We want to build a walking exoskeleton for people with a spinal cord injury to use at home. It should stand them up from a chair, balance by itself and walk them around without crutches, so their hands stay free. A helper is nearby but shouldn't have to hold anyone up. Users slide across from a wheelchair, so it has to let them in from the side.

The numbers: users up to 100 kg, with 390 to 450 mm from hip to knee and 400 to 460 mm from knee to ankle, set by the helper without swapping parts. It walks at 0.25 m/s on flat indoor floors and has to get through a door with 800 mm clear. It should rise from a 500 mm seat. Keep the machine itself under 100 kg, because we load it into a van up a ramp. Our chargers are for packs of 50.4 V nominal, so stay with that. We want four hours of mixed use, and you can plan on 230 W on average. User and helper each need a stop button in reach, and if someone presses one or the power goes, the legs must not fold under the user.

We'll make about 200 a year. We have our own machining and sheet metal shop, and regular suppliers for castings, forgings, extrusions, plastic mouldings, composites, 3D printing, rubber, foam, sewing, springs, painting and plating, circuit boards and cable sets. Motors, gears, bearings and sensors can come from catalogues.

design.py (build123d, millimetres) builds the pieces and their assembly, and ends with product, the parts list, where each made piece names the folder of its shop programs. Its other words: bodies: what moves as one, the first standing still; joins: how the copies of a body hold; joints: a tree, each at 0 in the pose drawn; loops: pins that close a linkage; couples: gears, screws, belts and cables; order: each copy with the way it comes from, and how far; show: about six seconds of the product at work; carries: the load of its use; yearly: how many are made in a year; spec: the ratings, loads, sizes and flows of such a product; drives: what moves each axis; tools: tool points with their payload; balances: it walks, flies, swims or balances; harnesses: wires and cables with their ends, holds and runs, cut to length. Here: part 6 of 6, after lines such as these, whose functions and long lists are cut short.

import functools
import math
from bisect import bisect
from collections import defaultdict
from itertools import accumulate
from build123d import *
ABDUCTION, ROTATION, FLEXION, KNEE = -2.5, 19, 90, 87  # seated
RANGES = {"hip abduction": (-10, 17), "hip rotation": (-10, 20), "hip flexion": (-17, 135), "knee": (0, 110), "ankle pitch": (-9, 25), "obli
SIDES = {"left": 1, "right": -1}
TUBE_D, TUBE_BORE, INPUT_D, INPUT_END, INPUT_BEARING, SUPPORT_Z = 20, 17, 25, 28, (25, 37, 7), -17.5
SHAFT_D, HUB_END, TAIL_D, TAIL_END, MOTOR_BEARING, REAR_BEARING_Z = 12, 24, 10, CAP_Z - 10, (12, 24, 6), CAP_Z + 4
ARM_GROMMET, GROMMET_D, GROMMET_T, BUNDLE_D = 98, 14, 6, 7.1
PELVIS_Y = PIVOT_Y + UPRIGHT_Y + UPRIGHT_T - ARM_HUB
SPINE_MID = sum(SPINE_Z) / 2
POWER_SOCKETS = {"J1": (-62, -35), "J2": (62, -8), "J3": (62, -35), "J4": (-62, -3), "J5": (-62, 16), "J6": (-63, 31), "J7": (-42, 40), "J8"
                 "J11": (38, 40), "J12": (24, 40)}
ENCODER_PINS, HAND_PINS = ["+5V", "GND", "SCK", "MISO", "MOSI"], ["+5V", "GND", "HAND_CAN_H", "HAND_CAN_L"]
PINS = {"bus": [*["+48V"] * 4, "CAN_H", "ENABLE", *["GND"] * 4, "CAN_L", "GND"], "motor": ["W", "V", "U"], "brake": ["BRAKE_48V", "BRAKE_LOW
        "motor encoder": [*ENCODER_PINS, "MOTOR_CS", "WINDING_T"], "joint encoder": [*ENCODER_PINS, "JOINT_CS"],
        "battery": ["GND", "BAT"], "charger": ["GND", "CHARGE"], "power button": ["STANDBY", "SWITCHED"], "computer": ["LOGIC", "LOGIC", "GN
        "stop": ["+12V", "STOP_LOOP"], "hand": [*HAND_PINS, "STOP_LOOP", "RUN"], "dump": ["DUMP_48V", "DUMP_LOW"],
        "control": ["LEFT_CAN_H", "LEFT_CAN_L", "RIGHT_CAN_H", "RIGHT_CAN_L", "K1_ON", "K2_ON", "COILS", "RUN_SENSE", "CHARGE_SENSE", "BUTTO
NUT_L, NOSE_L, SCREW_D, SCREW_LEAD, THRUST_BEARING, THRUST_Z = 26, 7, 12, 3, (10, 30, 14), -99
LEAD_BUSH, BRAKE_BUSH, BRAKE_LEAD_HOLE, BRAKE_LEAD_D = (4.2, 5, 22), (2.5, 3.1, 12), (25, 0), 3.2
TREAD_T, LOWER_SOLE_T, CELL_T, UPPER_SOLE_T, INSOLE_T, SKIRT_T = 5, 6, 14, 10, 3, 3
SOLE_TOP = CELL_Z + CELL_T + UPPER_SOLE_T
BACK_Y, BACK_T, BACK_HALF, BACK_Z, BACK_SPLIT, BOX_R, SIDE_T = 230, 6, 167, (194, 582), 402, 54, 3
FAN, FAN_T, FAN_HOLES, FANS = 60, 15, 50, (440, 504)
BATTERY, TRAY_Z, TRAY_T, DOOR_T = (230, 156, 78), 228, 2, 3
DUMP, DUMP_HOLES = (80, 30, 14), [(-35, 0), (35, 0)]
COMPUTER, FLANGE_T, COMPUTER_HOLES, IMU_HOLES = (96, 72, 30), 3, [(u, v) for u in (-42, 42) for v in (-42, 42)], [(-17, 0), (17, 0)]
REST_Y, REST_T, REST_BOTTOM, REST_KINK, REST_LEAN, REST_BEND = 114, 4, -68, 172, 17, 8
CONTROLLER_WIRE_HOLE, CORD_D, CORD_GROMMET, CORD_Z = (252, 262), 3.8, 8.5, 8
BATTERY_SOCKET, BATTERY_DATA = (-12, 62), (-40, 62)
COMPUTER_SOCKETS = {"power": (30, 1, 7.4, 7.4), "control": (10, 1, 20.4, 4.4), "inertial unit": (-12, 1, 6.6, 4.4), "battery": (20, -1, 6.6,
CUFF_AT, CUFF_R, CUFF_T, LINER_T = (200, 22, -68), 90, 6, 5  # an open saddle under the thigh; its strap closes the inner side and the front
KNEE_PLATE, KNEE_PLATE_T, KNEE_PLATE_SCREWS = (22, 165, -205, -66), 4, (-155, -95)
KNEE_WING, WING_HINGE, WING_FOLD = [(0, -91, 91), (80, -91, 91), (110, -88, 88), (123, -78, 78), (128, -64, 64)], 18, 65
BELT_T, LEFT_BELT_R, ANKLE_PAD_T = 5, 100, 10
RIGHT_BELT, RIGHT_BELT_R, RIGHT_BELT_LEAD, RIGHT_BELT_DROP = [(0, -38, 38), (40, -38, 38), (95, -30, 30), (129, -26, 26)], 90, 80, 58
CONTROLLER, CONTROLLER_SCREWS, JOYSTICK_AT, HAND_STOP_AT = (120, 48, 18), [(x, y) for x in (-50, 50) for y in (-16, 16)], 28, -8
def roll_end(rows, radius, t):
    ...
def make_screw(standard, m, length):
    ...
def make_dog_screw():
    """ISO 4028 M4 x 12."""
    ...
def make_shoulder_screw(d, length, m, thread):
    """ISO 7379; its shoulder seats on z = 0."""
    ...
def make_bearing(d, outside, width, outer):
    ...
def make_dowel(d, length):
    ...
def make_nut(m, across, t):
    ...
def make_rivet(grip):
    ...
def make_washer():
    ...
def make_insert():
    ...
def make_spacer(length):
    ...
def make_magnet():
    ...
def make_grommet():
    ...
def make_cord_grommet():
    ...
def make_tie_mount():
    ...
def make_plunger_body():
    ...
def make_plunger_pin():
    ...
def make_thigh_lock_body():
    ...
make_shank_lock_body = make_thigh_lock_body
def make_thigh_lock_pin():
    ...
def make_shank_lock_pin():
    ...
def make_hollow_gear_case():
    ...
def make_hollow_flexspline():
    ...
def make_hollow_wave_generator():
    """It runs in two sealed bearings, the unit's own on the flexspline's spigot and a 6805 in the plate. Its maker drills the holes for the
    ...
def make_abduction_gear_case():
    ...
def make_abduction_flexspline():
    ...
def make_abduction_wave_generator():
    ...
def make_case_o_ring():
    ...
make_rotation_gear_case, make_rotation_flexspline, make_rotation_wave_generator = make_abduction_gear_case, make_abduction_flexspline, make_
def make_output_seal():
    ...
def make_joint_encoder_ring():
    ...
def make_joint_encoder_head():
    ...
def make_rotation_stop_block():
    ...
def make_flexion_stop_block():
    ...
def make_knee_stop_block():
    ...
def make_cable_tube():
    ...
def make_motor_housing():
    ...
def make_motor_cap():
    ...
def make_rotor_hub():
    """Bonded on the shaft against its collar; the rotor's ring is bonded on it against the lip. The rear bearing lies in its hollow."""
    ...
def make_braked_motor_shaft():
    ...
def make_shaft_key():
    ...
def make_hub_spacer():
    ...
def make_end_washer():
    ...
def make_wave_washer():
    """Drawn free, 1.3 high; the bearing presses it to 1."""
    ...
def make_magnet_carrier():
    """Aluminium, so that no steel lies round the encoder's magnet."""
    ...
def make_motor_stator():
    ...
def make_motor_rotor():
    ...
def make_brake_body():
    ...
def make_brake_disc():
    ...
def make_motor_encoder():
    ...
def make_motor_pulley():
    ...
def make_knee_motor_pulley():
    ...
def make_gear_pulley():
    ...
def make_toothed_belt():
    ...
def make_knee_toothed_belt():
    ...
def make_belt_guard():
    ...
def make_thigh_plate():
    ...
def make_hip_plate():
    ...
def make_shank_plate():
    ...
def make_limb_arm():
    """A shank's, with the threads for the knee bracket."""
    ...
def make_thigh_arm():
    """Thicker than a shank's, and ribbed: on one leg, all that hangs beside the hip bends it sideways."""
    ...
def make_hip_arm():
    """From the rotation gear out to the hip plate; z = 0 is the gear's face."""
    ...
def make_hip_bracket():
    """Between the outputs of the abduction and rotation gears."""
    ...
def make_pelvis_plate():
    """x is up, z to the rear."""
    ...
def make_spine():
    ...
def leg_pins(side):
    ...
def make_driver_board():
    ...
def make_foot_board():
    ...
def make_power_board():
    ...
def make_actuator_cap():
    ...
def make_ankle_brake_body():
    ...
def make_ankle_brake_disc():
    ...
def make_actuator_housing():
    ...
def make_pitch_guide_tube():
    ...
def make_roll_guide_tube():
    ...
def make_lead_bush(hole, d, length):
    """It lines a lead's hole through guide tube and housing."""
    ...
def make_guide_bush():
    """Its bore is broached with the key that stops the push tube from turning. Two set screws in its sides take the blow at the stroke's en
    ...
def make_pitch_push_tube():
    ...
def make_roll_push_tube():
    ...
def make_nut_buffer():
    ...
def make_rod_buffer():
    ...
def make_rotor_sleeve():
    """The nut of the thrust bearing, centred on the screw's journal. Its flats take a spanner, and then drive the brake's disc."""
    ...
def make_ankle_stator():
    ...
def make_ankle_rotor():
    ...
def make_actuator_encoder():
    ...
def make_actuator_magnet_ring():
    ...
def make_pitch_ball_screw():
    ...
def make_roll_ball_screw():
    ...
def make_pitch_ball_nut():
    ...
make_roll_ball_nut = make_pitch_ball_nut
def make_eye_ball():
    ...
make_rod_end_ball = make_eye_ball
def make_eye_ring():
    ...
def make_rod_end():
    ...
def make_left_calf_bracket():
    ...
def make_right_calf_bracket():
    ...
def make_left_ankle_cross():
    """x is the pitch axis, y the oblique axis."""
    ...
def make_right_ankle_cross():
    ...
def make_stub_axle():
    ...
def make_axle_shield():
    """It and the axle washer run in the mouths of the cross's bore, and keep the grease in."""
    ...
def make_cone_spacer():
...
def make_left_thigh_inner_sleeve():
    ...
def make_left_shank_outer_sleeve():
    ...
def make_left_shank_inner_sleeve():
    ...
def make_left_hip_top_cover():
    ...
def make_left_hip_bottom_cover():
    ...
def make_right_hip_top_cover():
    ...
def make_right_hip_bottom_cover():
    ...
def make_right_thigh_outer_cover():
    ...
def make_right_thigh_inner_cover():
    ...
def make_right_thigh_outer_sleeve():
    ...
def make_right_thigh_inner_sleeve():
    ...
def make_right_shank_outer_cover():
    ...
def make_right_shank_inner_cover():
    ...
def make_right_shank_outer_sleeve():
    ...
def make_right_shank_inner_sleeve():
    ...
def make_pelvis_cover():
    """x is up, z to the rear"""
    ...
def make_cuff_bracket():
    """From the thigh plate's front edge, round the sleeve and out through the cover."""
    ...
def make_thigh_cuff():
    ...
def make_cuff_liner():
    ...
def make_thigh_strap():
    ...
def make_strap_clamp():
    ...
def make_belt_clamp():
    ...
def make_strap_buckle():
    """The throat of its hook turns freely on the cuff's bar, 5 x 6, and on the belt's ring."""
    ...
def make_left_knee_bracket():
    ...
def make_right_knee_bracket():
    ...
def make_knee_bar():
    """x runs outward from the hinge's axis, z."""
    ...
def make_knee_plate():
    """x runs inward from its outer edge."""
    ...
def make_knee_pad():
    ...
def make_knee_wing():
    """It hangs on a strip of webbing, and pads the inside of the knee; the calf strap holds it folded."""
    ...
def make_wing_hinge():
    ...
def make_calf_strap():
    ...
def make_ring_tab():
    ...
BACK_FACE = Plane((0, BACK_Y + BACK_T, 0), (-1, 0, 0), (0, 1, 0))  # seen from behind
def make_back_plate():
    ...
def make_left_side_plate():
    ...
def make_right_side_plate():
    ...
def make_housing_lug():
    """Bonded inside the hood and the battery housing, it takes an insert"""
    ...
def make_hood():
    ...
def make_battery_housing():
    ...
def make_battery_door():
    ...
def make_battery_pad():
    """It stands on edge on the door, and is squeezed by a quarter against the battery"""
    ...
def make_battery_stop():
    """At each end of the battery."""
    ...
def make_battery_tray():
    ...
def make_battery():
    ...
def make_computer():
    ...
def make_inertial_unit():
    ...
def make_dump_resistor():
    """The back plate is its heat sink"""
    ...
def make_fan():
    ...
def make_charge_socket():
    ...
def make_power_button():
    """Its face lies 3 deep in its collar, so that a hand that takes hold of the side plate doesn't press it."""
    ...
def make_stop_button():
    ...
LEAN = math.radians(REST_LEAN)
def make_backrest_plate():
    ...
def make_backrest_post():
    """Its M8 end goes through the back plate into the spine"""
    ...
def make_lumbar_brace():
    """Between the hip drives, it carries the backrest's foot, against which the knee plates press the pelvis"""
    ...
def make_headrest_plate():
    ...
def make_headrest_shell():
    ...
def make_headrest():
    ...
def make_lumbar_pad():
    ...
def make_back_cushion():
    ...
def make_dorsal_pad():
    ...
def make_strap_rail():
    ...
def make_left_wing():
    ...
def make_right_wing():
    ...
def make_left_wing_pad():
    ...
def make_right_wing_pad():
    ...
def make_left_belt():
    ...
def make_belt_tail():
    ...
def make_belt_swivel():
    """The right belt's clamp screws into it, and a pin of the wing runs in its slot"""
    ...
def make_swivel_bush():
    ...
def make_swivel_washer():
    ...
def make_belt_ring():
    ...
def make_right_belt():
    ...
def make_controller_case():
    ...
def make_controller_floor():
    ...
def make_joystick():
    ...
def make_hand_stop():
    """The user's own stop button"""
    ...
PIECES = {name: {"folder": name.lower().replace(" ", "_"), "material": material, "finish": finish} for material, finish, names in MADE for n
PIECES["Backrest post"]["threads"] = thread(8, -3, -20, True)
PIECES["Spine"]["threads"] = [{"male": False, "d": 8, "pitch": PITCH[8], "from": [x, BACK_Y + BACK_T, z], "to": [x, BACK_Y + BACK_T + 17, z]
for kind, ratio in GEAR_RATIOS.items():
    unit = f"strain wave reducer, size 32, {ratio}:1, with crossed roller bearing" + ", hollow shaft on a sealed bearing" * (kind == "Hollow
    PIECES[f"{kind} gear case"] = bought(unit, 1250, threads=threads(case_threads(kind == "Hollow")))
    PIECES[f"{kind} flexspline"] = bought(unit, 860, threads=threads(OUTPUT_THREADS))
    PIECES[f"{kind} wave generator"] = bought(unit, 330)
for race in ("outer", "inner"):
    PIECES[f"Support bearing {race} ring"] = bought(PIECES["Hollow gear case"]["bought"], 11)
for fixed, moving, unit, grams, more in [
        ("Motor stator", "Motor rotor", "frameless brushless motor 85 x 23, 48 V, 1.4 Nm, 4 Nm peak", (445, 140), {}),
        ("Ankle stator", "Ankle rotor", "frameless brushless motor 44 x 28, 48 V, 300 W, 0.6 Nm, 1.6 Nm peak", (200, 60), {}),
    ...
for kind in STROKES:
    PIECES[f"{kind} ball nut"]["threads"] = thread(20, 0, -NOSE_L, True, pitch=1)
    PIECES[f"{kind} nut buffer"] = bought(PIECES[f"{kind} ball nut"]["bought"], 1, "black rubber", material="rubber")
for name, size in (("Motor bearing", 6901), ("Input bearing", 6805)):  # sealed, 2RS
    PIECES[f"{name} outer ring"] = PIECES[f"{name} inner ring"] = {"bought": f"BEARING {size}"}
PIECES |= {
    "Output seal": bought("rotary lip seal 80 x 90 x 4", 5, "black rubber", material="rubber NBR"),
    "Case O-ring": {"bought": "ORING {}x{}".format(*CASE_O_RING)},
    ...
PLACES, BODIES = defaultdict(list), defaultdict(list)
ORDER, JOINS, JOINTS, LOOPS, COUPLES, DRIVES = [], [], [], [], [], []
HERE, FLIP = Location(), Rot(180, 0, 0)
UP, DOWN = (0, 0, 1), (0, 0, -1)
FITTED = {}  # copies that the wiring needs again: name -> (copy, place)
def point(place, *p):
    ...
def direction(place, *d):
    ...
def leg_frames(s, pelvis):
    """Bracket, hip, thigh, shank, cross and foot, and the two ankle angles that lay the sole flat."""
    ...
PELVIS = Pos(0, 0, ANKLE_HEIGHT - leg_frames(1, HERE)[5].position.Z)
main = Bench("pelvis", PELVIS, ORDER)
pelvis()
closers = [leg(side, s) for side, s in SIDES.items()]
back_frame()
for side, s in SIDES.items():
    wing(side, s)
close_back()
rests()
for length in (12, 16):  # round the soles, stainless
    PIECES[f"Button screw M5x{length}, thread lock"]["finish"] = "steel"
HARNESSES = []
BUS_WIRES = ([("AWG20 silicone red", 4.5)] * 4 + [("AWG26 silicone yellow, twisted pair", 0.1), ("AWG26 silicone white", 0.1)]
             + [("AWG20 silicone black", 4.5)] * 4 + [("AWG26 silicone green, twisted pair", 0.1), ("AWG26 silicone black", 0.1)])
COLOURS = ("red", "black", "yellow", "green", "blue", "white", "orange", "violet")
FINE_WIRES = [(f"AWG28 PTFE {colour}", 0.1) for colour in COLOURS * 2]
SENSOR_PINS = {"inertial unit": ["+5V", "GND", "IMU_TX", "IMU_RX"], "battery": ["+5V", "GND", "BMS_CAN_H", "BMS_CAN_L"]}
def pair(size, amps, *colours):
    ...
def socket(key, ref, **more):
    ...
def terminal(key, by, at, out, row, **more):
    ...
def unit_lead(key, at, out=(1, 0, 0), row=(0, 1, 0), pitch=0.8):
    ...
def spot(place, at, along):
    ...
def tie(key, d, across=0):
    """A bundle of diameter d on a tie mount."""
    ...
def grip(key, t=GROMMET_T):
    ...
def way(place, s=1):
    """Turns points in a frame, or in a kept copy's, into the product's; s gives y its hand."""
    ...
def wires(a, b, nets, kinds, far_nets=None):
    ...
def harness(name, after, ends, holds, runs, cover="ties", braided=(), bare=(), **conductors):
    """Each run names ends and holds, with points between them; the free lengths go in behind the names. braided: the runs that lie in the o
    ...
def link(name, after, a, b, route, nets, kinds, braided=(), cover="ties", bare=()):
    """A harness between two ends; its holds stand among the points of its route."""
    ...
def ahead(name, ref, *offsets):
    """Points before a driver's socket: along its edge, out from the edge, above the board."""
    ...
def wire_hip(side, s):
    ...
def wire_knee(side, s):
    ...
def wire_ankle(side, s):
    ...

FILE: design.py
def wire_back():
    """Points are seen from behind, and from the back plate's rear face."""
    back, power = way(PELVIS * BACK_FACE.location), lambda ref: socket("power board", ref)
    above = lambda ref, du, dv, z: way("power board")((POWER_SOCKETS[ref][0] + du, POWER_SOCKETS[ref][1] + dv, z))
    last = FITTED["Inertial unit"][0]

    def computer(what, by):
        u, edge, *_ = COMPUTER_SOCKETS[what]
        return terminal("Computer", by, (u, edge * COMPUTER[1] / 2, COMPUTER[2] / 2), (0, edge, 0), (1, 0, 0))

    ends, runs, conductors = {}, [["upper", "lower", *back((142, 226, 9), (118, 211, 9)), "floor", *back((36, 210, 18), (8, 198, 32), (0, 170, 42)), "fork"]], []
    holds = {"fork": spot(PELVIS, (0, PELVIS_Y - 30, SPINE_MID), (0, 1, 0))} | {key: tie(f"{key} feed tie", 10) for key in ("upper", "lower", "floor")}
    for (side, s), ref in zip(SIDES.items(), ("J2", "J3")):
        ends |= {ref: power(ref) | {"keyed": "label"}, side: socket(f"{side} hip abduction driver", "J1")}
        tail = way("pelvis plate")((SPINE_MID, -5 * s, 10), (141, -5 * s, 28))
        runs += [[ref, *above(ref, 6, -2, 34), *back((140, 424, 26)), "upper"], ["fork", *tail, f"{side}_tie", *ahead(f"{side} hip abduction", "J1", (8 - 4 * s, 46, 2)), side]]
        holds[f"{side}_tie"] = tie("pelvis tie", BUNDLE_D, -s * BUNDLE_D / 2)
        conductors += wires(ref, side, leg_pins(side.upper()), BUS_WIRES, PINS["bus"])
    harness("leg feeds", last, ends, holds, runs, wires=conductors)
    link("battery", "Battery-1", terminal("Battery", "XT60", (*BATTERY_SOCKET, BATTERY[2]), UP, (1, 0, 0), exit=direction(PELVIS, *UP)), power("J1"),
         back((-12, 400, 88), (-12, 424, 72)), PINS["battery"], pair(12, 28, "black", "red"))
    link("battery status", "Battery-1", terminal("Battery", "JST GH 4", (*BATTERY_DATA, BATTERY[2]), UP, (1, 0, 0)), computer("battery", "JST GH 4"), back((-42, 378, 94), (-50, 398, 80), (-58, 408, 30)),
         SENSOR_PINS["battery"], FINE_WIRES, cover="twisted")
    link("dump resistor", last, unit_lead("Dump resistor", (-24, -DUMP[1] / 2, 8), (0, -1, 0), (1, 0, 0), 3), power("J11"), back((93, 527, 20), (91, 514, 38)), PINS["dump"], pair(18, 6, "white", "white"))
    link("computer supply", last, power("J6"), computer("power", "Micro-Fit 2x2"), back((-16, 502, 36), (-30, 524, 34), (-48, 526, 18)), PINS["computer"], pair(22, 0.5, "red", "red", "black", "black"))
    link("computer control", last, power("J7"), computer("control", "JST GH 15"), back((4, 510, 26), (-30, 530, 26), (-66, 520, 16)), PINS["control"], FINE_WIRES, cover="twisted")
    link("inertial unit", last, unit_lead("Inertial unit", (0, -12, 6.5), (0, -1, 0), (1, 0, 0)), computer("inertial unit", "JST GH 4"), back((-80, 522, 12)), SENSOR_PINS["inertial unit"], FINE_WIRES)
    ends, runs, conductors = {}, [], []
    for z, ref in zip(FANS, ("J9", "J10")):
        ends |= {ref: power(ref), f"fan{z}": unit_lead(f"fan {z}", (FAN / 2 - 12, -FAN / 2 + 3, FAN_T), UP, (1, 0, 0), 1.2)}
        runs += [[f"fan{z}", *back((-140, z + 22, 24), (-130, 524, 12), (-70, 528, 5)), "tie"], ["tie", *above(ref, -14, 14, 16), ref]]
        conductors += wires(ref, f"fan{z}", PINS["fan"], pair(26, 0.2))
    harness("fans", "@left side plate", ends, {"tie": tie("fan tie", 2.7)}, runs, wires=conductors)
    ends = {"charger": terminal("Charge socket", "solder", (0, 0, -22), DOWN, (1, 0, 0), pitch=5), "button": terminal("Power button", "solder", (0, 0, -26), DOWN, (1, 0, 0), pitch=5), "J4": power("J4"), "J5": power("J5")}
    runs = [["charger", *back((-130, 370, 48), (-124, 396, 34), (-112, 400, 10)), "tie"], ["button", *back((-128, 338, 48), (-124, 394, 40), (-113, 400, 10)), "tie"],
            ["tie", *back((-45, 404, 12), (-28, 440, 36)), *above("J4", -6, -4, 34), "J4"], ["tie", *back((-45, 404, 12), (-30, 450, 36)), *above("J5", -6, -4, 30), "J5"]]
    harness("side panel", "@left side plate", ends, {"tie": tie("panel tie", 4.6)}, runs, wires=wires("J4", "charger", PINS["charger"], pair(18, 6, "black", "red")) + wires("J5", "button", PINS["power button"], pair(22, 1, "red", "orange")))
    link("stop button", "Battery-1", power("J8"), terminal("Stop button", "ferrule", (0, 0, -30), DOWN, (0, 1, 0), pitch=8), [*back((62, 514, 24), (62, 530, 8)), tie("stop tie", 2.2), *back((56, 580, 16), (20, 590, 40), (2, 562, 58))],
         PINS["stop"], pair(26, 0.3, "red", "yellow"))
    belt, (belt_copy, belt_place) = way("right belt"), FITTED["right belt"]
    arc = lambda u: point(roll_end([(u,)], RIGHT_BELT_R, BELT_T), 0, 0, BELT_T + CORD_D / 2)
    holds = {"belt": {"by": "tape", "on": belt_copy, **spot(belt_place * roll_end([(60,)], RIGHT_BELT_R, BELT_T), (0, 0, BELT_T + CORD_D / 2), (1, 0, 0))}, "wing": tie("wing tie", CORD_D),
             "root": {"by": "tape", "on": belt_copy, **spot(belt_place, (-30, 0, BELT_T + CORD_D / 2), (1, 0, 0))}, "case": grip("controller grommet", SIDE_T), "grommet": grip("cord grommet", SIDE_T), **{key: tie(f"{key} cord tie", CORD_D) for key in ("side", "upper", "top")}}
    case = FITTED["Hand stop"][1] * Pos(-HAND_STOP_AT, 0, -CONTROLLER[2])
    ends = {"J12": power("J12") | {"fitted_in_place": True}, "strip": {"by": "strip", "body": "right belt", **spot(case, (-34.5, 0, CORD_Z), (1, 0, 0))},
            "joystick": unit_lead("Joystick", (-8, 0, -12.6), (-1, 0, 0)), "stop": terminal("Hand stop", "solder", (-8, 0, -12.6), (-1, 0, 0), (0, 1, 0), pitch=3, after=FITTED["Hand stop"][0])}
    runs = [["strip", "case", *belt(arc(95)), "belt", *belt(arc(20)), "root", *belt((-70, -6, 24), (-104, -34, 18)), "wing", *way(PELVIS)((-190, 212, 256), (-188, 244, 262)), "grommet",
             *back((152, 272, 20), (158, 310, 10)), "side", "upper", *back((156, 512, 8)), "top", *back((96, 527, 36), (78, 514, 42)), "J12"],
            ["strip", *way(case)((-21, 8, 4.5), (HAND_STOP_AT, 12, 4.5), (8, 4, 4.5)), "joystick"], ["strip", "stop"]]
    cores = [[net, str(k), str(k), colour, 0.1] for k, (net, colour) in enumerate(zip(PINS["hand"], COLOURS), 1)]
    tails = wires("strip", "joystick", HAND_PINS, FINE_WIRES) + [[PINS["hand"][k + 3], f"strip.{k + 4}", f"stop.{k}", *FINE_WIRES[k + 3]] for k in (1, 2)]
    harness("hand controller", "@right wing", ends, holds, runs, None, wires=tails, cables=[{"kind": "6x0.08 cable", "d": CORD_D, "from": "strip", "to": "J12", "cores": cores}])


FREE_LENGTHS = {  # of each stretch between ends and holds
    "left hip abduction motor": [85], "left hip abduction motor encoder": [150], "left hip abduction brake": [105], "left hip abduction joint encoder": [85, 70],
    "left hip rotation motor": [100, 90], "left hip rotation motor encoder": [150, 31], "left hip rotation brake": [120, 60], "left hip rotation joint encoder": [105],
    "left hip flexion motor": [34, 85], "left hip flexion brake": [37, 80], "left hip flexion motor encoder": [65, 85], "left hip flexion joint encoder": [190, 100],
    "left hip rotation bus": [54, 228, 90, 95], "left hip flexion bus": [54], "left knee bus": [195, 90, 230, 155], "left knee motor": [80, 85], "left knee brake": [105, 100],
    "left knee motor encoder": [140, 135], "left knee joint encoder": [80, 120], "left ankle pitch bus": [150, 90, 230, 258], "left oblique ankle bus": [54],
    "left ankle pitch joint encoder": [55], "left ankle pitch motor": [55, 96, 143], "left ankle pitch motor encoder": [50, 100, 93], "left ankle pitch brake": [95, 118, 125],
    "left oblique ankle motor": [55, 95, 148], "left oblique ankle motor encoder": [50, 69, 98], "left oblique ankle brake": [95, 90, 133],
    "left foot": [37, 32, 130, 90, 115, 100, 85, 50, 70, 100, 100], "left load cell 1": [45], "left load cell 2": [45], "left load cell 3": [90, 100], "left load cell 4": [90, 100],
    "right hip abduction motor": [120], "right hip abduction motor encoder": [100], "right hip abduction brake": [105], "right hip abduction joint encoder": [85, 80],
    "right hip rotation motor": [100, 60], "right hip rotation motor encoder": [150, 95], "right hip rotation brake": [120, 55], "right hip rotation joint encoder": [130],
    "right hip flexion motor": [34, 100], "right hip flexion brake": [37, 75], "right hip flexion motor encoder": [65, 105], "right hip flexion joint encoder": [190, 75],
    "right hip rotation bus": [65, 228, 90, 140], "right hip flexion bus": [54], "right knee bus": [200, 90, 230, 155], "right knee motor": [80, 115],
    "right knee brake": [105, 105], "right knee motor encoder": [140, 95], "right knee joint encoder": [80, 90], "right ankle pitch bus": [150, 90, 230, 258],
    "right oblique ankle bus": [54], "right ankle pitch joint encoder": [55], "right ankle pitch motor": [55, 96, 113], "right ankle pitch motor encoder": [50, 100, 155],
    "right ankle pitch brake": [95, 118, 120], "right oblique ankle motor": [55, 75, 118], "right oblique ankle motor encoder": [50, 78, 155],
    "right oblique ankle brake": [95, 85, 128], "right foot": [37, 32, 130, 90, 115, 100, 85, 50, 70, 100, 110], "right load cell 1": [45], "right load cell 2": [45],
    "right load cell 3": [90, 100], "right load cell 4": [90, 100], "leg feeds": [150, 105, 150, 95, 90, 80, 85, 95, 85], "battery": [105], "battery status": [125],
    "dump resistor": [65], "computer supply": [95], "computer control": [120], "inertial unit": [45], "fans": [195, 70, 140, 80], "side panel": [105, 135, 140, 165],
    "stop button": [60, 145], "hand controller": [24, 75, 90, 160, 95, 140, 95, 85, 105, 65, 19],
}
for side, s in SIDES.items():
    wire_hip(side, s)
    wire_knee(side, s)
    wire_ankle(side, s)
wire_back()


def stance(left, right):
    seated = (ABDUCTION, ROTATION, FLEXION, KNEE, *leg_frames(1, HERE)[6:])
    return {f"{side} {joint}": round(angle - start, 1) for side, angles in (("left", left), ("right", right)) for joint, angle, start in zip(RANGES, angles, seated)}


SEATED, STAND = (ABDUCTION, ROTATION, FLEXION, KNEE, *leg_frames(1, HERE)[6:]), (1, 6, 14, 24, 10, 0)
LEAN = (1, 6, 134, 109, 24, 0)  # feet drawn under the seat and trunk 49 degrees forward: the centre of mass lies 60 inside the heels, and each knee lifts 220 Nm
SWING, LAND, PUSH, BEAR = (4, 8, 42, 62, 12, -5), (2, 6, 26, 18, -7, -2), (0, 5, 2, 18, 15, 0), (-1, 5, 12, 22, 10, 4)
SHOW = [
    {"move": {"left knee wing": WING_FOLD - 1, "right knee wing": WING_FOLD - 1, "right belt": RIGHT_BELT_DROP}, "seconds": 0.5},
    {"move": stance(LEAN, LEAN), "seconds": 0.6},
    {"move": stance(STAND, STAND), "seconds": 1.3},
    {"move": stance(SWING, BEAR), "seconds": 0.5},
    {"move": stance(LAND, PUSH), "seconds": 0.5},
    {"move": stance(BEAR, SWING), "seconds": 0.5},
    {"move": stance(PUSH, LAND), "seconds": 0.5},
    {"move": stance(STAND, STAND), "seconds": 0.5},
    {"move": stance(LEAN, LEAN), "seconds": 1.3},
    {"move": stance(SEATED, SEATED), "seconds": 0.6},
]

PAYLOAD = [  # a user of 100 kg: shanks with feet, thighs, and the trunk, which is belted to the backrest; its weight comes in through the cuffs (see LOADS), and goes down the user's own legs once standing
    {"on": f"{piece}-{k}", "at": point(place, *at), "payload_kg": kg}
    for piece, at, kg in (("Insole", (0, 0, SOLE_TOP + INSOLE_T), 6), ("Thigh cuff", (0, 0, CUFF_R + CUFF_T), 10), ("Backrest plate", (250, 0, 80), 68)) for k, place in enumerate(PLACES[piece], 1)
]
LOADS = [  # while the user is lifted from the seat: a shin on its knee plate, a thigh in its cuff, which then bears the trunk too, and the pelvis against the backrest
    {"on": f"{piece}-{k}", "newtons": newtons, "at": point(place, *at), "way": direction(place, *along)}
    for piece, newtons, at, along in (("Knee plate", 700, (KNEE_PLATE[3] - sum(KNEE_PLATE[2:]) / 2, 0, KNEE_PLATE_T), DOWN), ("Thigh cuff", 840, (CUFF_R, 0, CUFF_R + CUFF_T), (1, 0, 0)),
                                      ("Backrest plate", 1150, (0, 0, REST_T), DOWN)) for k, place in enumerate(PLACES[piece], 1)
]


def placed(piece, part):
    return [place * part for place in PLACES[piece]]


if __name__ == "__main__":
    assembly = Compound(children=[
        *placed("Pelvis plate", make_pelvis_plate()),  # Pelvis plate
        *placed("Motor housing", make_motor_housing()),  # Motor housing
        *placed("Magnet carrier", make_magnet_carrier()),  # Magnet carrier
        *placed("Hub spacer", make_hub_spacer()),  # Hub spacer
        *placed("Motor cap", make_motor_cap()),  # Motor cap
        *placed("Flexion stop block", make_flexion_stop_block()),  # Flexion stop block
        *placed("Rotation stop block", make_rotation_stop_block()),  # Rotation stop block
        *placed("Driver board", make_driver_board()),  # Driver board
        *placed("Hip bracket", make_hip_bracket()),  # Hip bracket
        *placed("Hip arm", make_hip_arm()),  # Hip arm
        *placed("Hip plate", make_hip_plate()),  # Hip plate
        *placed("Cable tube", make_cable_tube()),  # Cable tube
        *placed("Gear pulley", make_gear_pulley()),  # Gear pulley
        *placed("Braked motor shaft", make_braked_motor_shaft()),  # Braked motor shaft
        *placed("Rotor hub", make_rotor_hub()),  # Rotor hub
        *placed("Motor pulley", make_motor_pulley()),  # Motor pulley
        *placed("Belt guard", make_belt_guard()),  # Belt guard
        *placed("Thigh arm", make_thigh_arm()),  # Thigh arm
        *placed("Limb arm", make_limb_arm()),  # Limb arm
        *placed("Thigh plate", make_thigh_plate()),  # Thigh plate
        *placed("Knee stop block", make_knee_stop_block()),  # Knee stop block
        *placed("Left hip top cover", make_left_hip_top_cover()),  # Left hip top cover
        *placed("Left thigh inner sleeve", make_left_thigh_inner_sleeve()),  # Left thigh inner sleeve
        *placed("Cuff bracket", make_cuff_bracket()),  # Cuff bracket
        *placed("Left thigh inner cover", make_left_thigh_inner_cover()),  # Left thigh inner cover
        *placed("Shank plate", make_shank_plate()),  # Shank plate
        *placed("Stub axle", make_stub_axle()),  # Stub axle
        *placed("Left calf bracket", make_left_calf_bracket()),  # Left calf bracket
        *placed("Left ankle cross", make_left_ankle_cross()),  # Left ankle cross
        *placed("Right ankle cross", make_right_ankle_cross()),  # Right ankle cross
        *placed("Axle shield", make_axle_shield()),  # Axle shield
        *placed("Cone spacer", make_cone_spacer()),  # Cone spacer
        *placed("Axle washer", make_axle_washer()),  # Axle washer
        *placed("Heel block", make_heel_block()),  # Heel block
        *placed("Actuator housing", make_actuator_housing()),  # Actuator housing
        *placed("Rotor sleeve", make_rotor_sleeve()),  # Rotor sleeve
        *placed("Actuator cap", make_actuator_cap()),  # Actuator cap
        *placed("Roll push tube", make_roll_push_tube()),  # Roll push tube
        *placed("Pitch guide tube", make_pitch_guide_tube()),  # Pitch guide tube
        *placed("Roll guide tube", make_roll_guide_tube()),  # Roll guide tube
        *placed("Guide bush", make_guide_bush()),  # Guide bush
        *placed("Left heel lever", make_left_heel_lever()),  # Left heel lever
        *placed("Right heel lever", make_right_heel_lever()),  # Right heel lever
        *placed("Pitch push tube", make_pitch_push_tube()),  # Pitch push tube
        *placed("Left upper sole", make_left_upper_sole()),  # Left upper sole
        *placed("Foot board", make_foot_board()),  # Foot board
        *placed("Right hip top cover", make_right_hip_top_cover()),  # Right hip top cover
        *placed("Right thigh inner sleeve", make_right_thigh_inner_sleeve()),  # Right thigh inner sleeve
        *placed("Right thigh inner cover", make_right_thigh_inner_cover()),  # Right thigh inner cover
        *placed("Right calf bracket", make_right_calf_bracket()),  # Right calf bracket
        *placed("Right upper sole", make_right_upper_sole()),  # Right upper sole
        *placed("Left knee bracket", make_left_knee_bracket()),  # Left knee bracket
        *placed("Left shank inner sleeve", make_left_shank_inner_sleeve()),  # Left shank inner sleeve
        *placed("Left shank inner cover", make_left_shank_inner_cover()),  # Left shank inner cover
        *placed("Left thigh outer sleeve", make_left_thigh_outer_sleeve()),  # Left thigh outer sleeve
        *placed("Left thigh outer cover", make_left_thigh_outer_cover()),  # Left thigh outer cover
        *placed("Left shank outer sleeve", make_left_shank_outer_sleeve()),  # Left shank outer sleeve
        *placed("Left shank outer cover", make_left_shank_outer_cover()),  # Left shank outer cover
        *placed("Left hip bottom cover", make_left_hip_bottom_cover()),  # Left hip bottom cover
        *placed("Thigh cuff", make_thigh_cuff()),  # Thigh cuff
        *placed("Thigh strap", make_thigh_strap()),  # Thigh strap
        *placed("Cuff liner", make_cuff_liner()),  # Cuff liner
        *placed("Knee bar", make_knee_bar()),  # Knee bar
        *placed("Knee plate", make_knee_plate()),  # Knee plate
        *placed("Knee pad", make_knee_pad()),  # Knee pad
        *placed("Knee wing", make_knee_wing()),  # Knee wing
        *placed("Wing hinge", make_wing_hinge()),  # Wing hinge
        *placed("Sole skirt", make_sole_skirt()),  # Sole skirt
        *placed("Lower sole", make_lower_sole()),  # Lower sole
        *placed("Tread", make_tread()),  # Tread
        *placed("Left heel cup", make_left_heel_cup()),  # Left heel cup
        *placed("Left ankle pad", make_left_ankle_pad()),  # Left ankle pad
        *placed("Insole", make_insole()),  # Insole
        *placed("Left heel cover", make_left_heel_cover()),  # Left heel cover
        *placed("Toe strap", make_toe_strap()),  # Toe strap
        *placed("Toe pad", make_toe_pad()),  # Toe pad
        *placed("Instep flap", make_instep_flap()),  # Instep flap
        *placed("Instep strap", make_instep_strap()),  # Instep strap
        *placed("Right knee bracket", make_right_knee_bracket()),  # Right knee bracket
        *placed("Right shank inner sleeve", make_right_shank_inner_sleeve()),  # Right shank inner sleeve
        *placed("Right shank inner cover", make_right_shank_inner_cover()),  # Right shank inner cover
        *placed("Right thigh outer sleeve", make_right_thigh_outer_sleeve()),  # Right thigh outer sleeve
        *placed("Right thigh outer cover", make_right_thigh_outer_cover()),  # Right thigh outer cover
        *placed("Right shank outer sleeve", make_right_shank_outer_sleeve()),  # Right shank outer sleeve
        *placed("Right shank outer cover", make_right_shank_outer_cover()),  # Right shank outer cover
        *placed("Right hip bottom cover", make_right_hip_bottom_cover()),  # Right hip bottom cover
        *placed("Right heel cup", make_right_heel_cup()),  # Right heel cup
        *placed("Right ankle pad", make_right_ankle_pad()),  # Right ankle pad
        *placed("Right heel cover", make_right_heel_cover()),  # Right heel cover
        *placed("Spine", make_spine()),  # Spine
        *placed("Back plate", make_back_plate()),  # Back plate
        *placed("Backrest post", make_backrest_post()),  # Backrest post
        *placed("Battery tray", make_battery_tray()),  # Battery tray
        *placed("Battery stop", make_battery_stop()),  # Battery stop
        *placed("Power board", make_power_board()),  # Power board
        *placed("Left side plate", make_left_side_plate()),  # Left side plate
        *placed("Right side plate", make_right_side_plate()),  # Right side plate
        *placed("Left wing", make_left_wing()),  # Left wing
        *placed("Left belt", make_left_belt()),  # Left belt
        *placed("Belt tail", make_belt_tail()),  # Belt tail
        *placed("Left wing pad", make_left_wing_pad()),  # Left wing pad
        *placed("Right wing", make_right_wing()),  # Right wing
        *placed("Right belt", make_right_belt()),  # Right belt
        *placed("Controller case", make_controller_case()),  # Controller case
        *placed("Controller floor", make_controller_floor()),  # Controller floor
        *placed("Right wing pad", make_right_wing_pad()),  # Right wing pad
        *placed("Battery housing", make_battery_housing()),  # Battery housing
        *placed("Housing lug", make_housing_lug()),  # Housing lug
        *placed("Hood", make_hood()),  # Hood
        *placed("Battery door", make_battery_door()),  # Battery door
        *placed("Battery pad", make_battery_pad()),  # Battery pad
        *placed("Pelvis cover", make_pelvis_cover()),  # Pelvis cover
        *placed("Strap rail", make_strap_rail()),  # Strap rail
        *placed("Headrest plate", make_headrest_plate()),  # Headrest plate
        *placed("Headrest shell", make_headrest_shell()),  # Headrest shell
        *placed("Backrest plate", make_backrest_plate()),  # Backrest plate
        *placed("Lumbar pad", make_lumbar_pad()),  # Lumbar pad
        *placed("Back cushion", make_back_cushion()),  # Back cushion
        *placed("Dorsal pad", make_dorsal_pad()),  # Dorsal pad
        *placed("Headrest", make_headrest()),  # Headrest
        *placed("Tie mount", make_tie_mount()),  # Tie mount
        *placed("Grommet", make_grommet()),  # Grommet
        *placed("Motor bearing outer ring", make_bearing(*MOTOR_BEARING, True)),  # Motor bearing outer ring
        *placed("Motor bearing inner ring", make_bearing(*MOTOR_BEARING, False)),  # Motor bearing inner ring
        *placed("Motor stator", make_motor_stator()),  # Motor stator
        *placed("Motor rotor", make_motor_rotor()),  # Motor rotor
        *placed("Magnet", make_magnet()),  # Magnet
        *placed("Cap screw M3x12, thread lock", make_screw("ISO4762", 3, 12)),  # Cap screw M3x12, thread lock
        *placed("Motor encoder", make_motor_encoder()),  # Motor encoder
        *placed("Countersunk screw M3x10", make_screw("ISO10642", 3, 10)),  # Countersunk screw M3x10
        *placed("Cap screw M4x12, thread lock", make_screw("ISO4762", 4, 12)),  # Cap screw M4x12, thread lock
        *placed("Abduction gear case", make_abduction_gear_case()),  # Abduction gear case
        *placed("Abduction flexspline", make_abduction_flexspline()),  # Abduction flexspline
        *placed("Abduction wave generator", make_abduction_wave_generator()),  # Abduction wave generator
        *placed("Cap screw M5x12, thread lock", make_screw("ISO4762", 5, 12)),  # Cap screw M5x12, thread lock
        *placed("Output seal", make_output_seal()),  # Output seal
        *placed("Joint encoder ring", make_joint_encoder_ring()),  # Joint encoder ring
        *placed("Joint encoder head", make_joint_encoder_head()),  # Joint encoder head
        *placed("Cap screw M5x20, thread lock", make_screw("ISO4762", 5, 20)),  # Cap screw M5x20, thread lock
        *placed("Spacer 5", make_spacer(5)),  # Spacer 5
        *placed("Spacer 14", make_spacer(14)),  # Spacer 14
        *placed("Cap screw M3x30, thread lock", make_screw("ISO4762", 3, 30)),  # Cap screw M3x30, thread lock
        *placed("Cap screw M6x25, thread lock", make_screw("ISO4762", 6, 25)),  # Cap screw M6x25, thread lock
        *placed("Rotation gear case", make_rotation_gear_case()),  # Rotation gear case
        *placed("Rotation flexspline", make_rotation_flexspline()),  # Rotation flexspline
        *placed("Rotation wave generator", make_rotation_wave_generator()),  # Rotation wave generator
        *placed("Dowel 6x20", make_dowel(6, 20)),  # Dowel 6x20
        *placed("Input bearing outer ring", make_bearing(*INPUT_BEARING, True)),  # Input bearing outer ring
        *placed("Input bearing inner ring", make_bearing(*INPUT_BEARING, False)),  # Input bearing inner ring
        *placed("Hollow gear case", make_hollow_gear_case()),  # Hollow gear case

        *placed("Hollow flexspline", make_hollow_flexspline()),  # Hollow flexspline
        *placed("Hollow wave generator", make_hollow_wave_generator()),  # Hollow wave generator
        *placed("Dog screw", make_dog_screw()),  # Dog screw
        *placed("Support bearing outer ring", make_bearing(*INPUT_BEARING, True)),  # Support bearing outer ring
        *placed("Support bearing inner ring", make_bearing(*INPUT_BEARING, False)),  # Support bearing inner ring
        *placed("Brake body", make_brake_body()),  # Brake body
        *placed("Brake disc", make_brake_disc()),  # Brake disc
        *placed("Cap screw M3x18, thread lock", make_screw("ISO4762", 3, 18)),  # Cap screw M3x18, thread lock
        *placed("Cap screw M4x16, thread lock", make_screw("ISO4762", 4, 16)),  # Cap screw M4x16, thread lock
        *placed("Wave washer", make_wave_washer()),  # Wave washer
        *placed("Shaft key", make_shaft_key()),  # Shaft key
        *placed("End washer", make_end_washer()),  # End washer
        *placed("Button screw M5x10, thread lock", make_screw("ISO7380", 5, 10)),  # Button screw M5x10, thread lock
        *placed("Case O-ring", make_case_o_ring()),  # Case O-ring
        *placed("Toothed belt", make_toothed_belt()),  # Toothed belt
        *placed("Button screw M4x10", make_screw("ISO7380", 4, 10)),  # Button screw M4x10
        *placed("Cap screw M6x16, thread lock", make_screw("ISO4762", 6, 16)),  # Cap screw M6x16, thread lock
        *placed("Washer", make_washer()),  # Washer
        *placed("Cap screw M6x16", make_screw("ISO4762", 6, 16)),  # Cap screw M6x16
        *placed("Thigh lock body", make_thigh_lock_body()),  # Thigh lock body
        *placed("Thigh lock pin", make_thigh_lock_pin()),  # Thigh lock pin
        *placed("Cap screw M5x16, thread lock", make_screw("ISO4762", 5, 16)),  # Cap screw M5x16, thread lock
        *placed("Cap screw M6x30, thread lock", make_screw("ISO4762", 6, 30)),  # Cap screw M6x30, thread lock
        *placed("Shank lock body", make_shank_lock_body()),  # Shank lock body
        *placed("Shank lock pin", make_shank_lock_pin()),  # Shank lock pin
        *placed("Ankle bearing outer ring", make_ankle_bearing(True)),  # Ankle bearing outer ring
        *placed("Ankle bearing inner ring", make_ankle_bearing(False)),  # Ankle bearing inner ring
        *placed("Ankle encoder ring", make_ankle_encoder_ring()),  # Ankle encoder ring
        *placed("Countersunk screw M8x20, thread lock", make_screw("ISO10642", 8, 20)),  # Countersunk screw M8x20, thread lock
        *placed("Thrust bearing outer ring", make_bearing(*THRUST_BEARING, True)),  # Thrust bearing outer ring
        *placed("Thrust bearing inner ring", make_bearing(*THRUST_BEARING, False)),  # Thrust bearing inner ring
        *placed("Actuator encoder", make_actuator_encoder()),  # Actuator encoder
        *placed("Ankle stator", make_ankle_stator()),  # Ankle stator
        *placed("Pitch ball screw", make_pitch_ball_screw()),  # Pitch ball screw
        *placed("Roll ball screw", make_roll_ball_screw()),  # Roll ball screw
        *placed("Pitch nut buffer", make_nut_buffer()),  # Pitch nut buffer
        *placed("Roll nut buffer", make_nut_buffer()),  # Roll nut buffer
        *placed("Rod buffer", make_rod_buffer()),  # Rod buffer
        *placed("Ankle brake body", make_ankle_brake_body()),  # Ankle brake body
        *placed("Ankle brake disc", make_ankle_brake_disc()),  # Ankle brake disc
        *placed("Pitch ball nut", make_pitch_ball_nut()),  # Pitch ball nut
        *placed("Roll ball nut", make_roll_ball_nut()),  # Roll ball nut
        *placed("Actuator magnet ring", make_actuator_magnet_ring()),  # Actuator magnet ring
        *placed("Ankle rotor", make_ankle_rotor()),  # Ankle rotor
        *placed("Set screw M8x12, thread lock", make_screw("ISO4026", 8, 12)),  # Set screw M8x12, thread lock
        *placed("Eye ring", make_eye_ring()),  # Eye ring
        *placed("Eye ball", make_eye_ball()),  # Eye ball
        *placed("Lead bush", make_lead_bush(*LEAD_BUSH)),  # Lead bush
        *placed("Brake lead bush", make_lead_bush(*BRAKE_BUSH)),  # Brake lead bush
        *placed("Set screw M4x6, thread lock", make_screw("ISO4026", 4, 6)),  # Set screw M4x6, thread lock
        *placed("Rod end", make_rod_end()),  # Rod end
        *placed("Rod end ball", make_rod_end_ball()),  # Rod end ball
        *placed("Rod nut", make_nut(10, 16, 5)),  # Rod nut
        *placed("Eye pin", make_shoulder_screw(10, 35, 8, 13)),  # Eye pin
        *placed("Cap screw M8x25, thread lock", make_screw("ISO4762", 8, 25)),  # Cap screw M8x25, thread lock
        *placed("Load cell", make_load_cell()),  # Load cell
        *placed("Countersunk screw M6x16, thread lock", make_screw("ISO10642", 6, 16)),  # Countersunk screw M6x16, thread lock
        *placed("Spacer 3", make_spacer(3)),  # Spacer 3
        *placed("Cap screw M6x20, thread lock", make_screw("ISO4762", 6, 20)),  # Cap screw M6x20, thread lock
        *placed("Stop pin", make_dowel(6, 20)),  # Stop pin
        *placed("Button screw M4x8", make_screw("ISO7380", 4, 8)),  # Button screw M4x8
        *placed("Strap clamp", make_strap_clamp()),  # Strap clamp
        *placed("Belt clamp", make_belt_clamp()),  # Belt clamp
        *placed("Lumbar brace", make_lumbar_brace()),  # Lumbar brace
        *placed("Strap anchor", make_strap_anchor()),  # Strap anchor
        *placed("Anchor loop", make_anchor_loop()),  # Anchor loop
        *placed("Skirt bush", make_skirt_bush()),  # Skirt bush
        *placed("Sole grommet", make_sole_grommet()),  # Sole grommet
        *placed("Countersunk screw M6x20, thread lock", make_screw("ISO10642", 6, 20)),  # Countersunk screw M6x20, thread lock
        *placed("Strap buckle", make_strap_buckle()),  # Strap buckle
        *placed("Button screw M5x12, thread lock", make_screw("ISO7380", 5, 12)),  # Button screw M5x12, thread lock
        *placed("Countersunk screw M5x16", make_screw("ISO10642", 5, 16)),  # Countersunk screw M5x16
        *placed("Hinge pin", make_shoulder_screw(8, 25, 6, 11)),  # Hinge pin
        *placed("Plunger body", make_plunger_body()),  # Plunger body
        *placed("Plunger pin", make_plunger_pin()),  # Plunger pin
        *placed("Countersunk screw M4x12", make_screw("ISO10642", 4, 12)),  # Countersunk screw M4x12
        *placed("Ratchet buckle", make_ratchet_buckle()),  # Ratchet buckle
        *placed("Button screw M5x16, thread lock", make_screw("ISO7380", 5, 16)),  # Button screw M5x16, thread lock
        *placed("Rivet 5x7", make_rivet(7)),  # Rivet 5x7
        *placed("Dowel 6x12", make_dowel(6, 12)),  # Dowel 6x12
        *placed("Dowel 8x24", make_dowel(8, 24)),  # Dowel 8x24
        *placed("Cap screw M8x20, thread lock", make_screw("ISO4762", 8, 20)),  # Cap screw M8x20, thread lock
        *placed("Computer", make_computer()),  # Computer
        *placed("Cap screw M3x8, thread lock", make_screw("ISO4762", 3, 8)),  # Cap screw M3x8, thread lock
        *placed("Inertial unit", make_inertial_unit()),  # Inertial unit
        *placed("Fan", make_fan()),  # Fan
        *placed("Charge socket", make_charge_socket()),  # Charge socket
        *placed("Panel nut", make_nut(16, 24, 8)),  # Panel nut
        *placed("Power button", make_power_button()),  # Power button
        *placed("Button screw M3x10", make_screw("ISO7380", 3, 10)),  # Button screw M3x10
        *placed("Cord grommet", make_cord_grommet()),  # Cord grommet
        *placed("Button screw M6x10", make_screw("ISO7380", 6, 10)),  # Button screw M6x10
        *placed("Belt ring", make_belt_ring()),  # Belt ring
        *placed("Joystick", make_joystick()),  # Joystick
        *placed("Tapping screw", make_screw("TAPPING", 2.9, 16)),  # Tapping screw
        *placed("Battery", make_battery()),  # Battery
        *placed("Insert", make_insert()),  # Insert
        *placed("Stop button", make_stop_button()),  # Stop button
        *placed("Stop button nut", make_nut(22, 27, 5)),  # Stop button nut
        *placed("Button screw M4x12", make_screw("ISO7380", 4, 12)),  # Button screw M4x12
        *placed("Button screw M6x12", make_screw("ISO7380", 6, 12)),  # Button screw M6x12
        *placed("Hand stop", make_hand_stop()),  # Hand stop
        *placed("Dump resistor", make_dump_resistor()),  # Dump resistor
        *placed("Knee motor pulley", make_knee_motor_pulley()),  # Knee motor pulley
        *placed("Knee toothed belt", make_knee_toothed_belt()),  # Knee toothed belt
        *placed("Cell grommet", make_cell_grommet()),  # Cell grommet
        *placed("Rebound washer", make_rebound_washer()),  # Rebound washer
        *placed("Cell sleeve", make_cell_sleeve()),  # Cell sleeve
        *placed("Ring tab", make_ring_tab()),  # Ring tab
        *placed("Calf strap", make_calf_strap()),  # Calf strap
        *placed("Belt swivel", make_belt_swivel()),  # Belt swivel
        *placed("Swivel bush", make_swivel_bush()),  # Swivel bush
        *placed("Swivel washer", make_swivel_washer()),  # Swivel washer
        *placed("Button screw M6x12, thread lock", make_screw("ISO7380", 6, 12)),  # Button screw M6x12, thread lock
    ])

product = {
    "name": "Self-balancing personal exoskeleton",
    "yearly": 200,
    "pieces": {name: PIECES[name] for name in PLACES},
    "bodies": dict(BODIES),
    "joins": JOINS,
    "joints": JOINTS,
    "loops": LOOPS,
    "couples": COUPLES,
    "drives": DRIVES,
    "harnesses": HARNESSES,
    "balances": True,
    "carries": [{"on": ["Insole-1", "Insole-2"], "newtons": 1000}],
    "tools": PAYLOAD,
    "order": ORDER,
    "show": SHOW,
    "spec": {"grams": 83400, "volts": 50.4, "watts": 230, "run_hours": 4, "loads": LOADS},
}
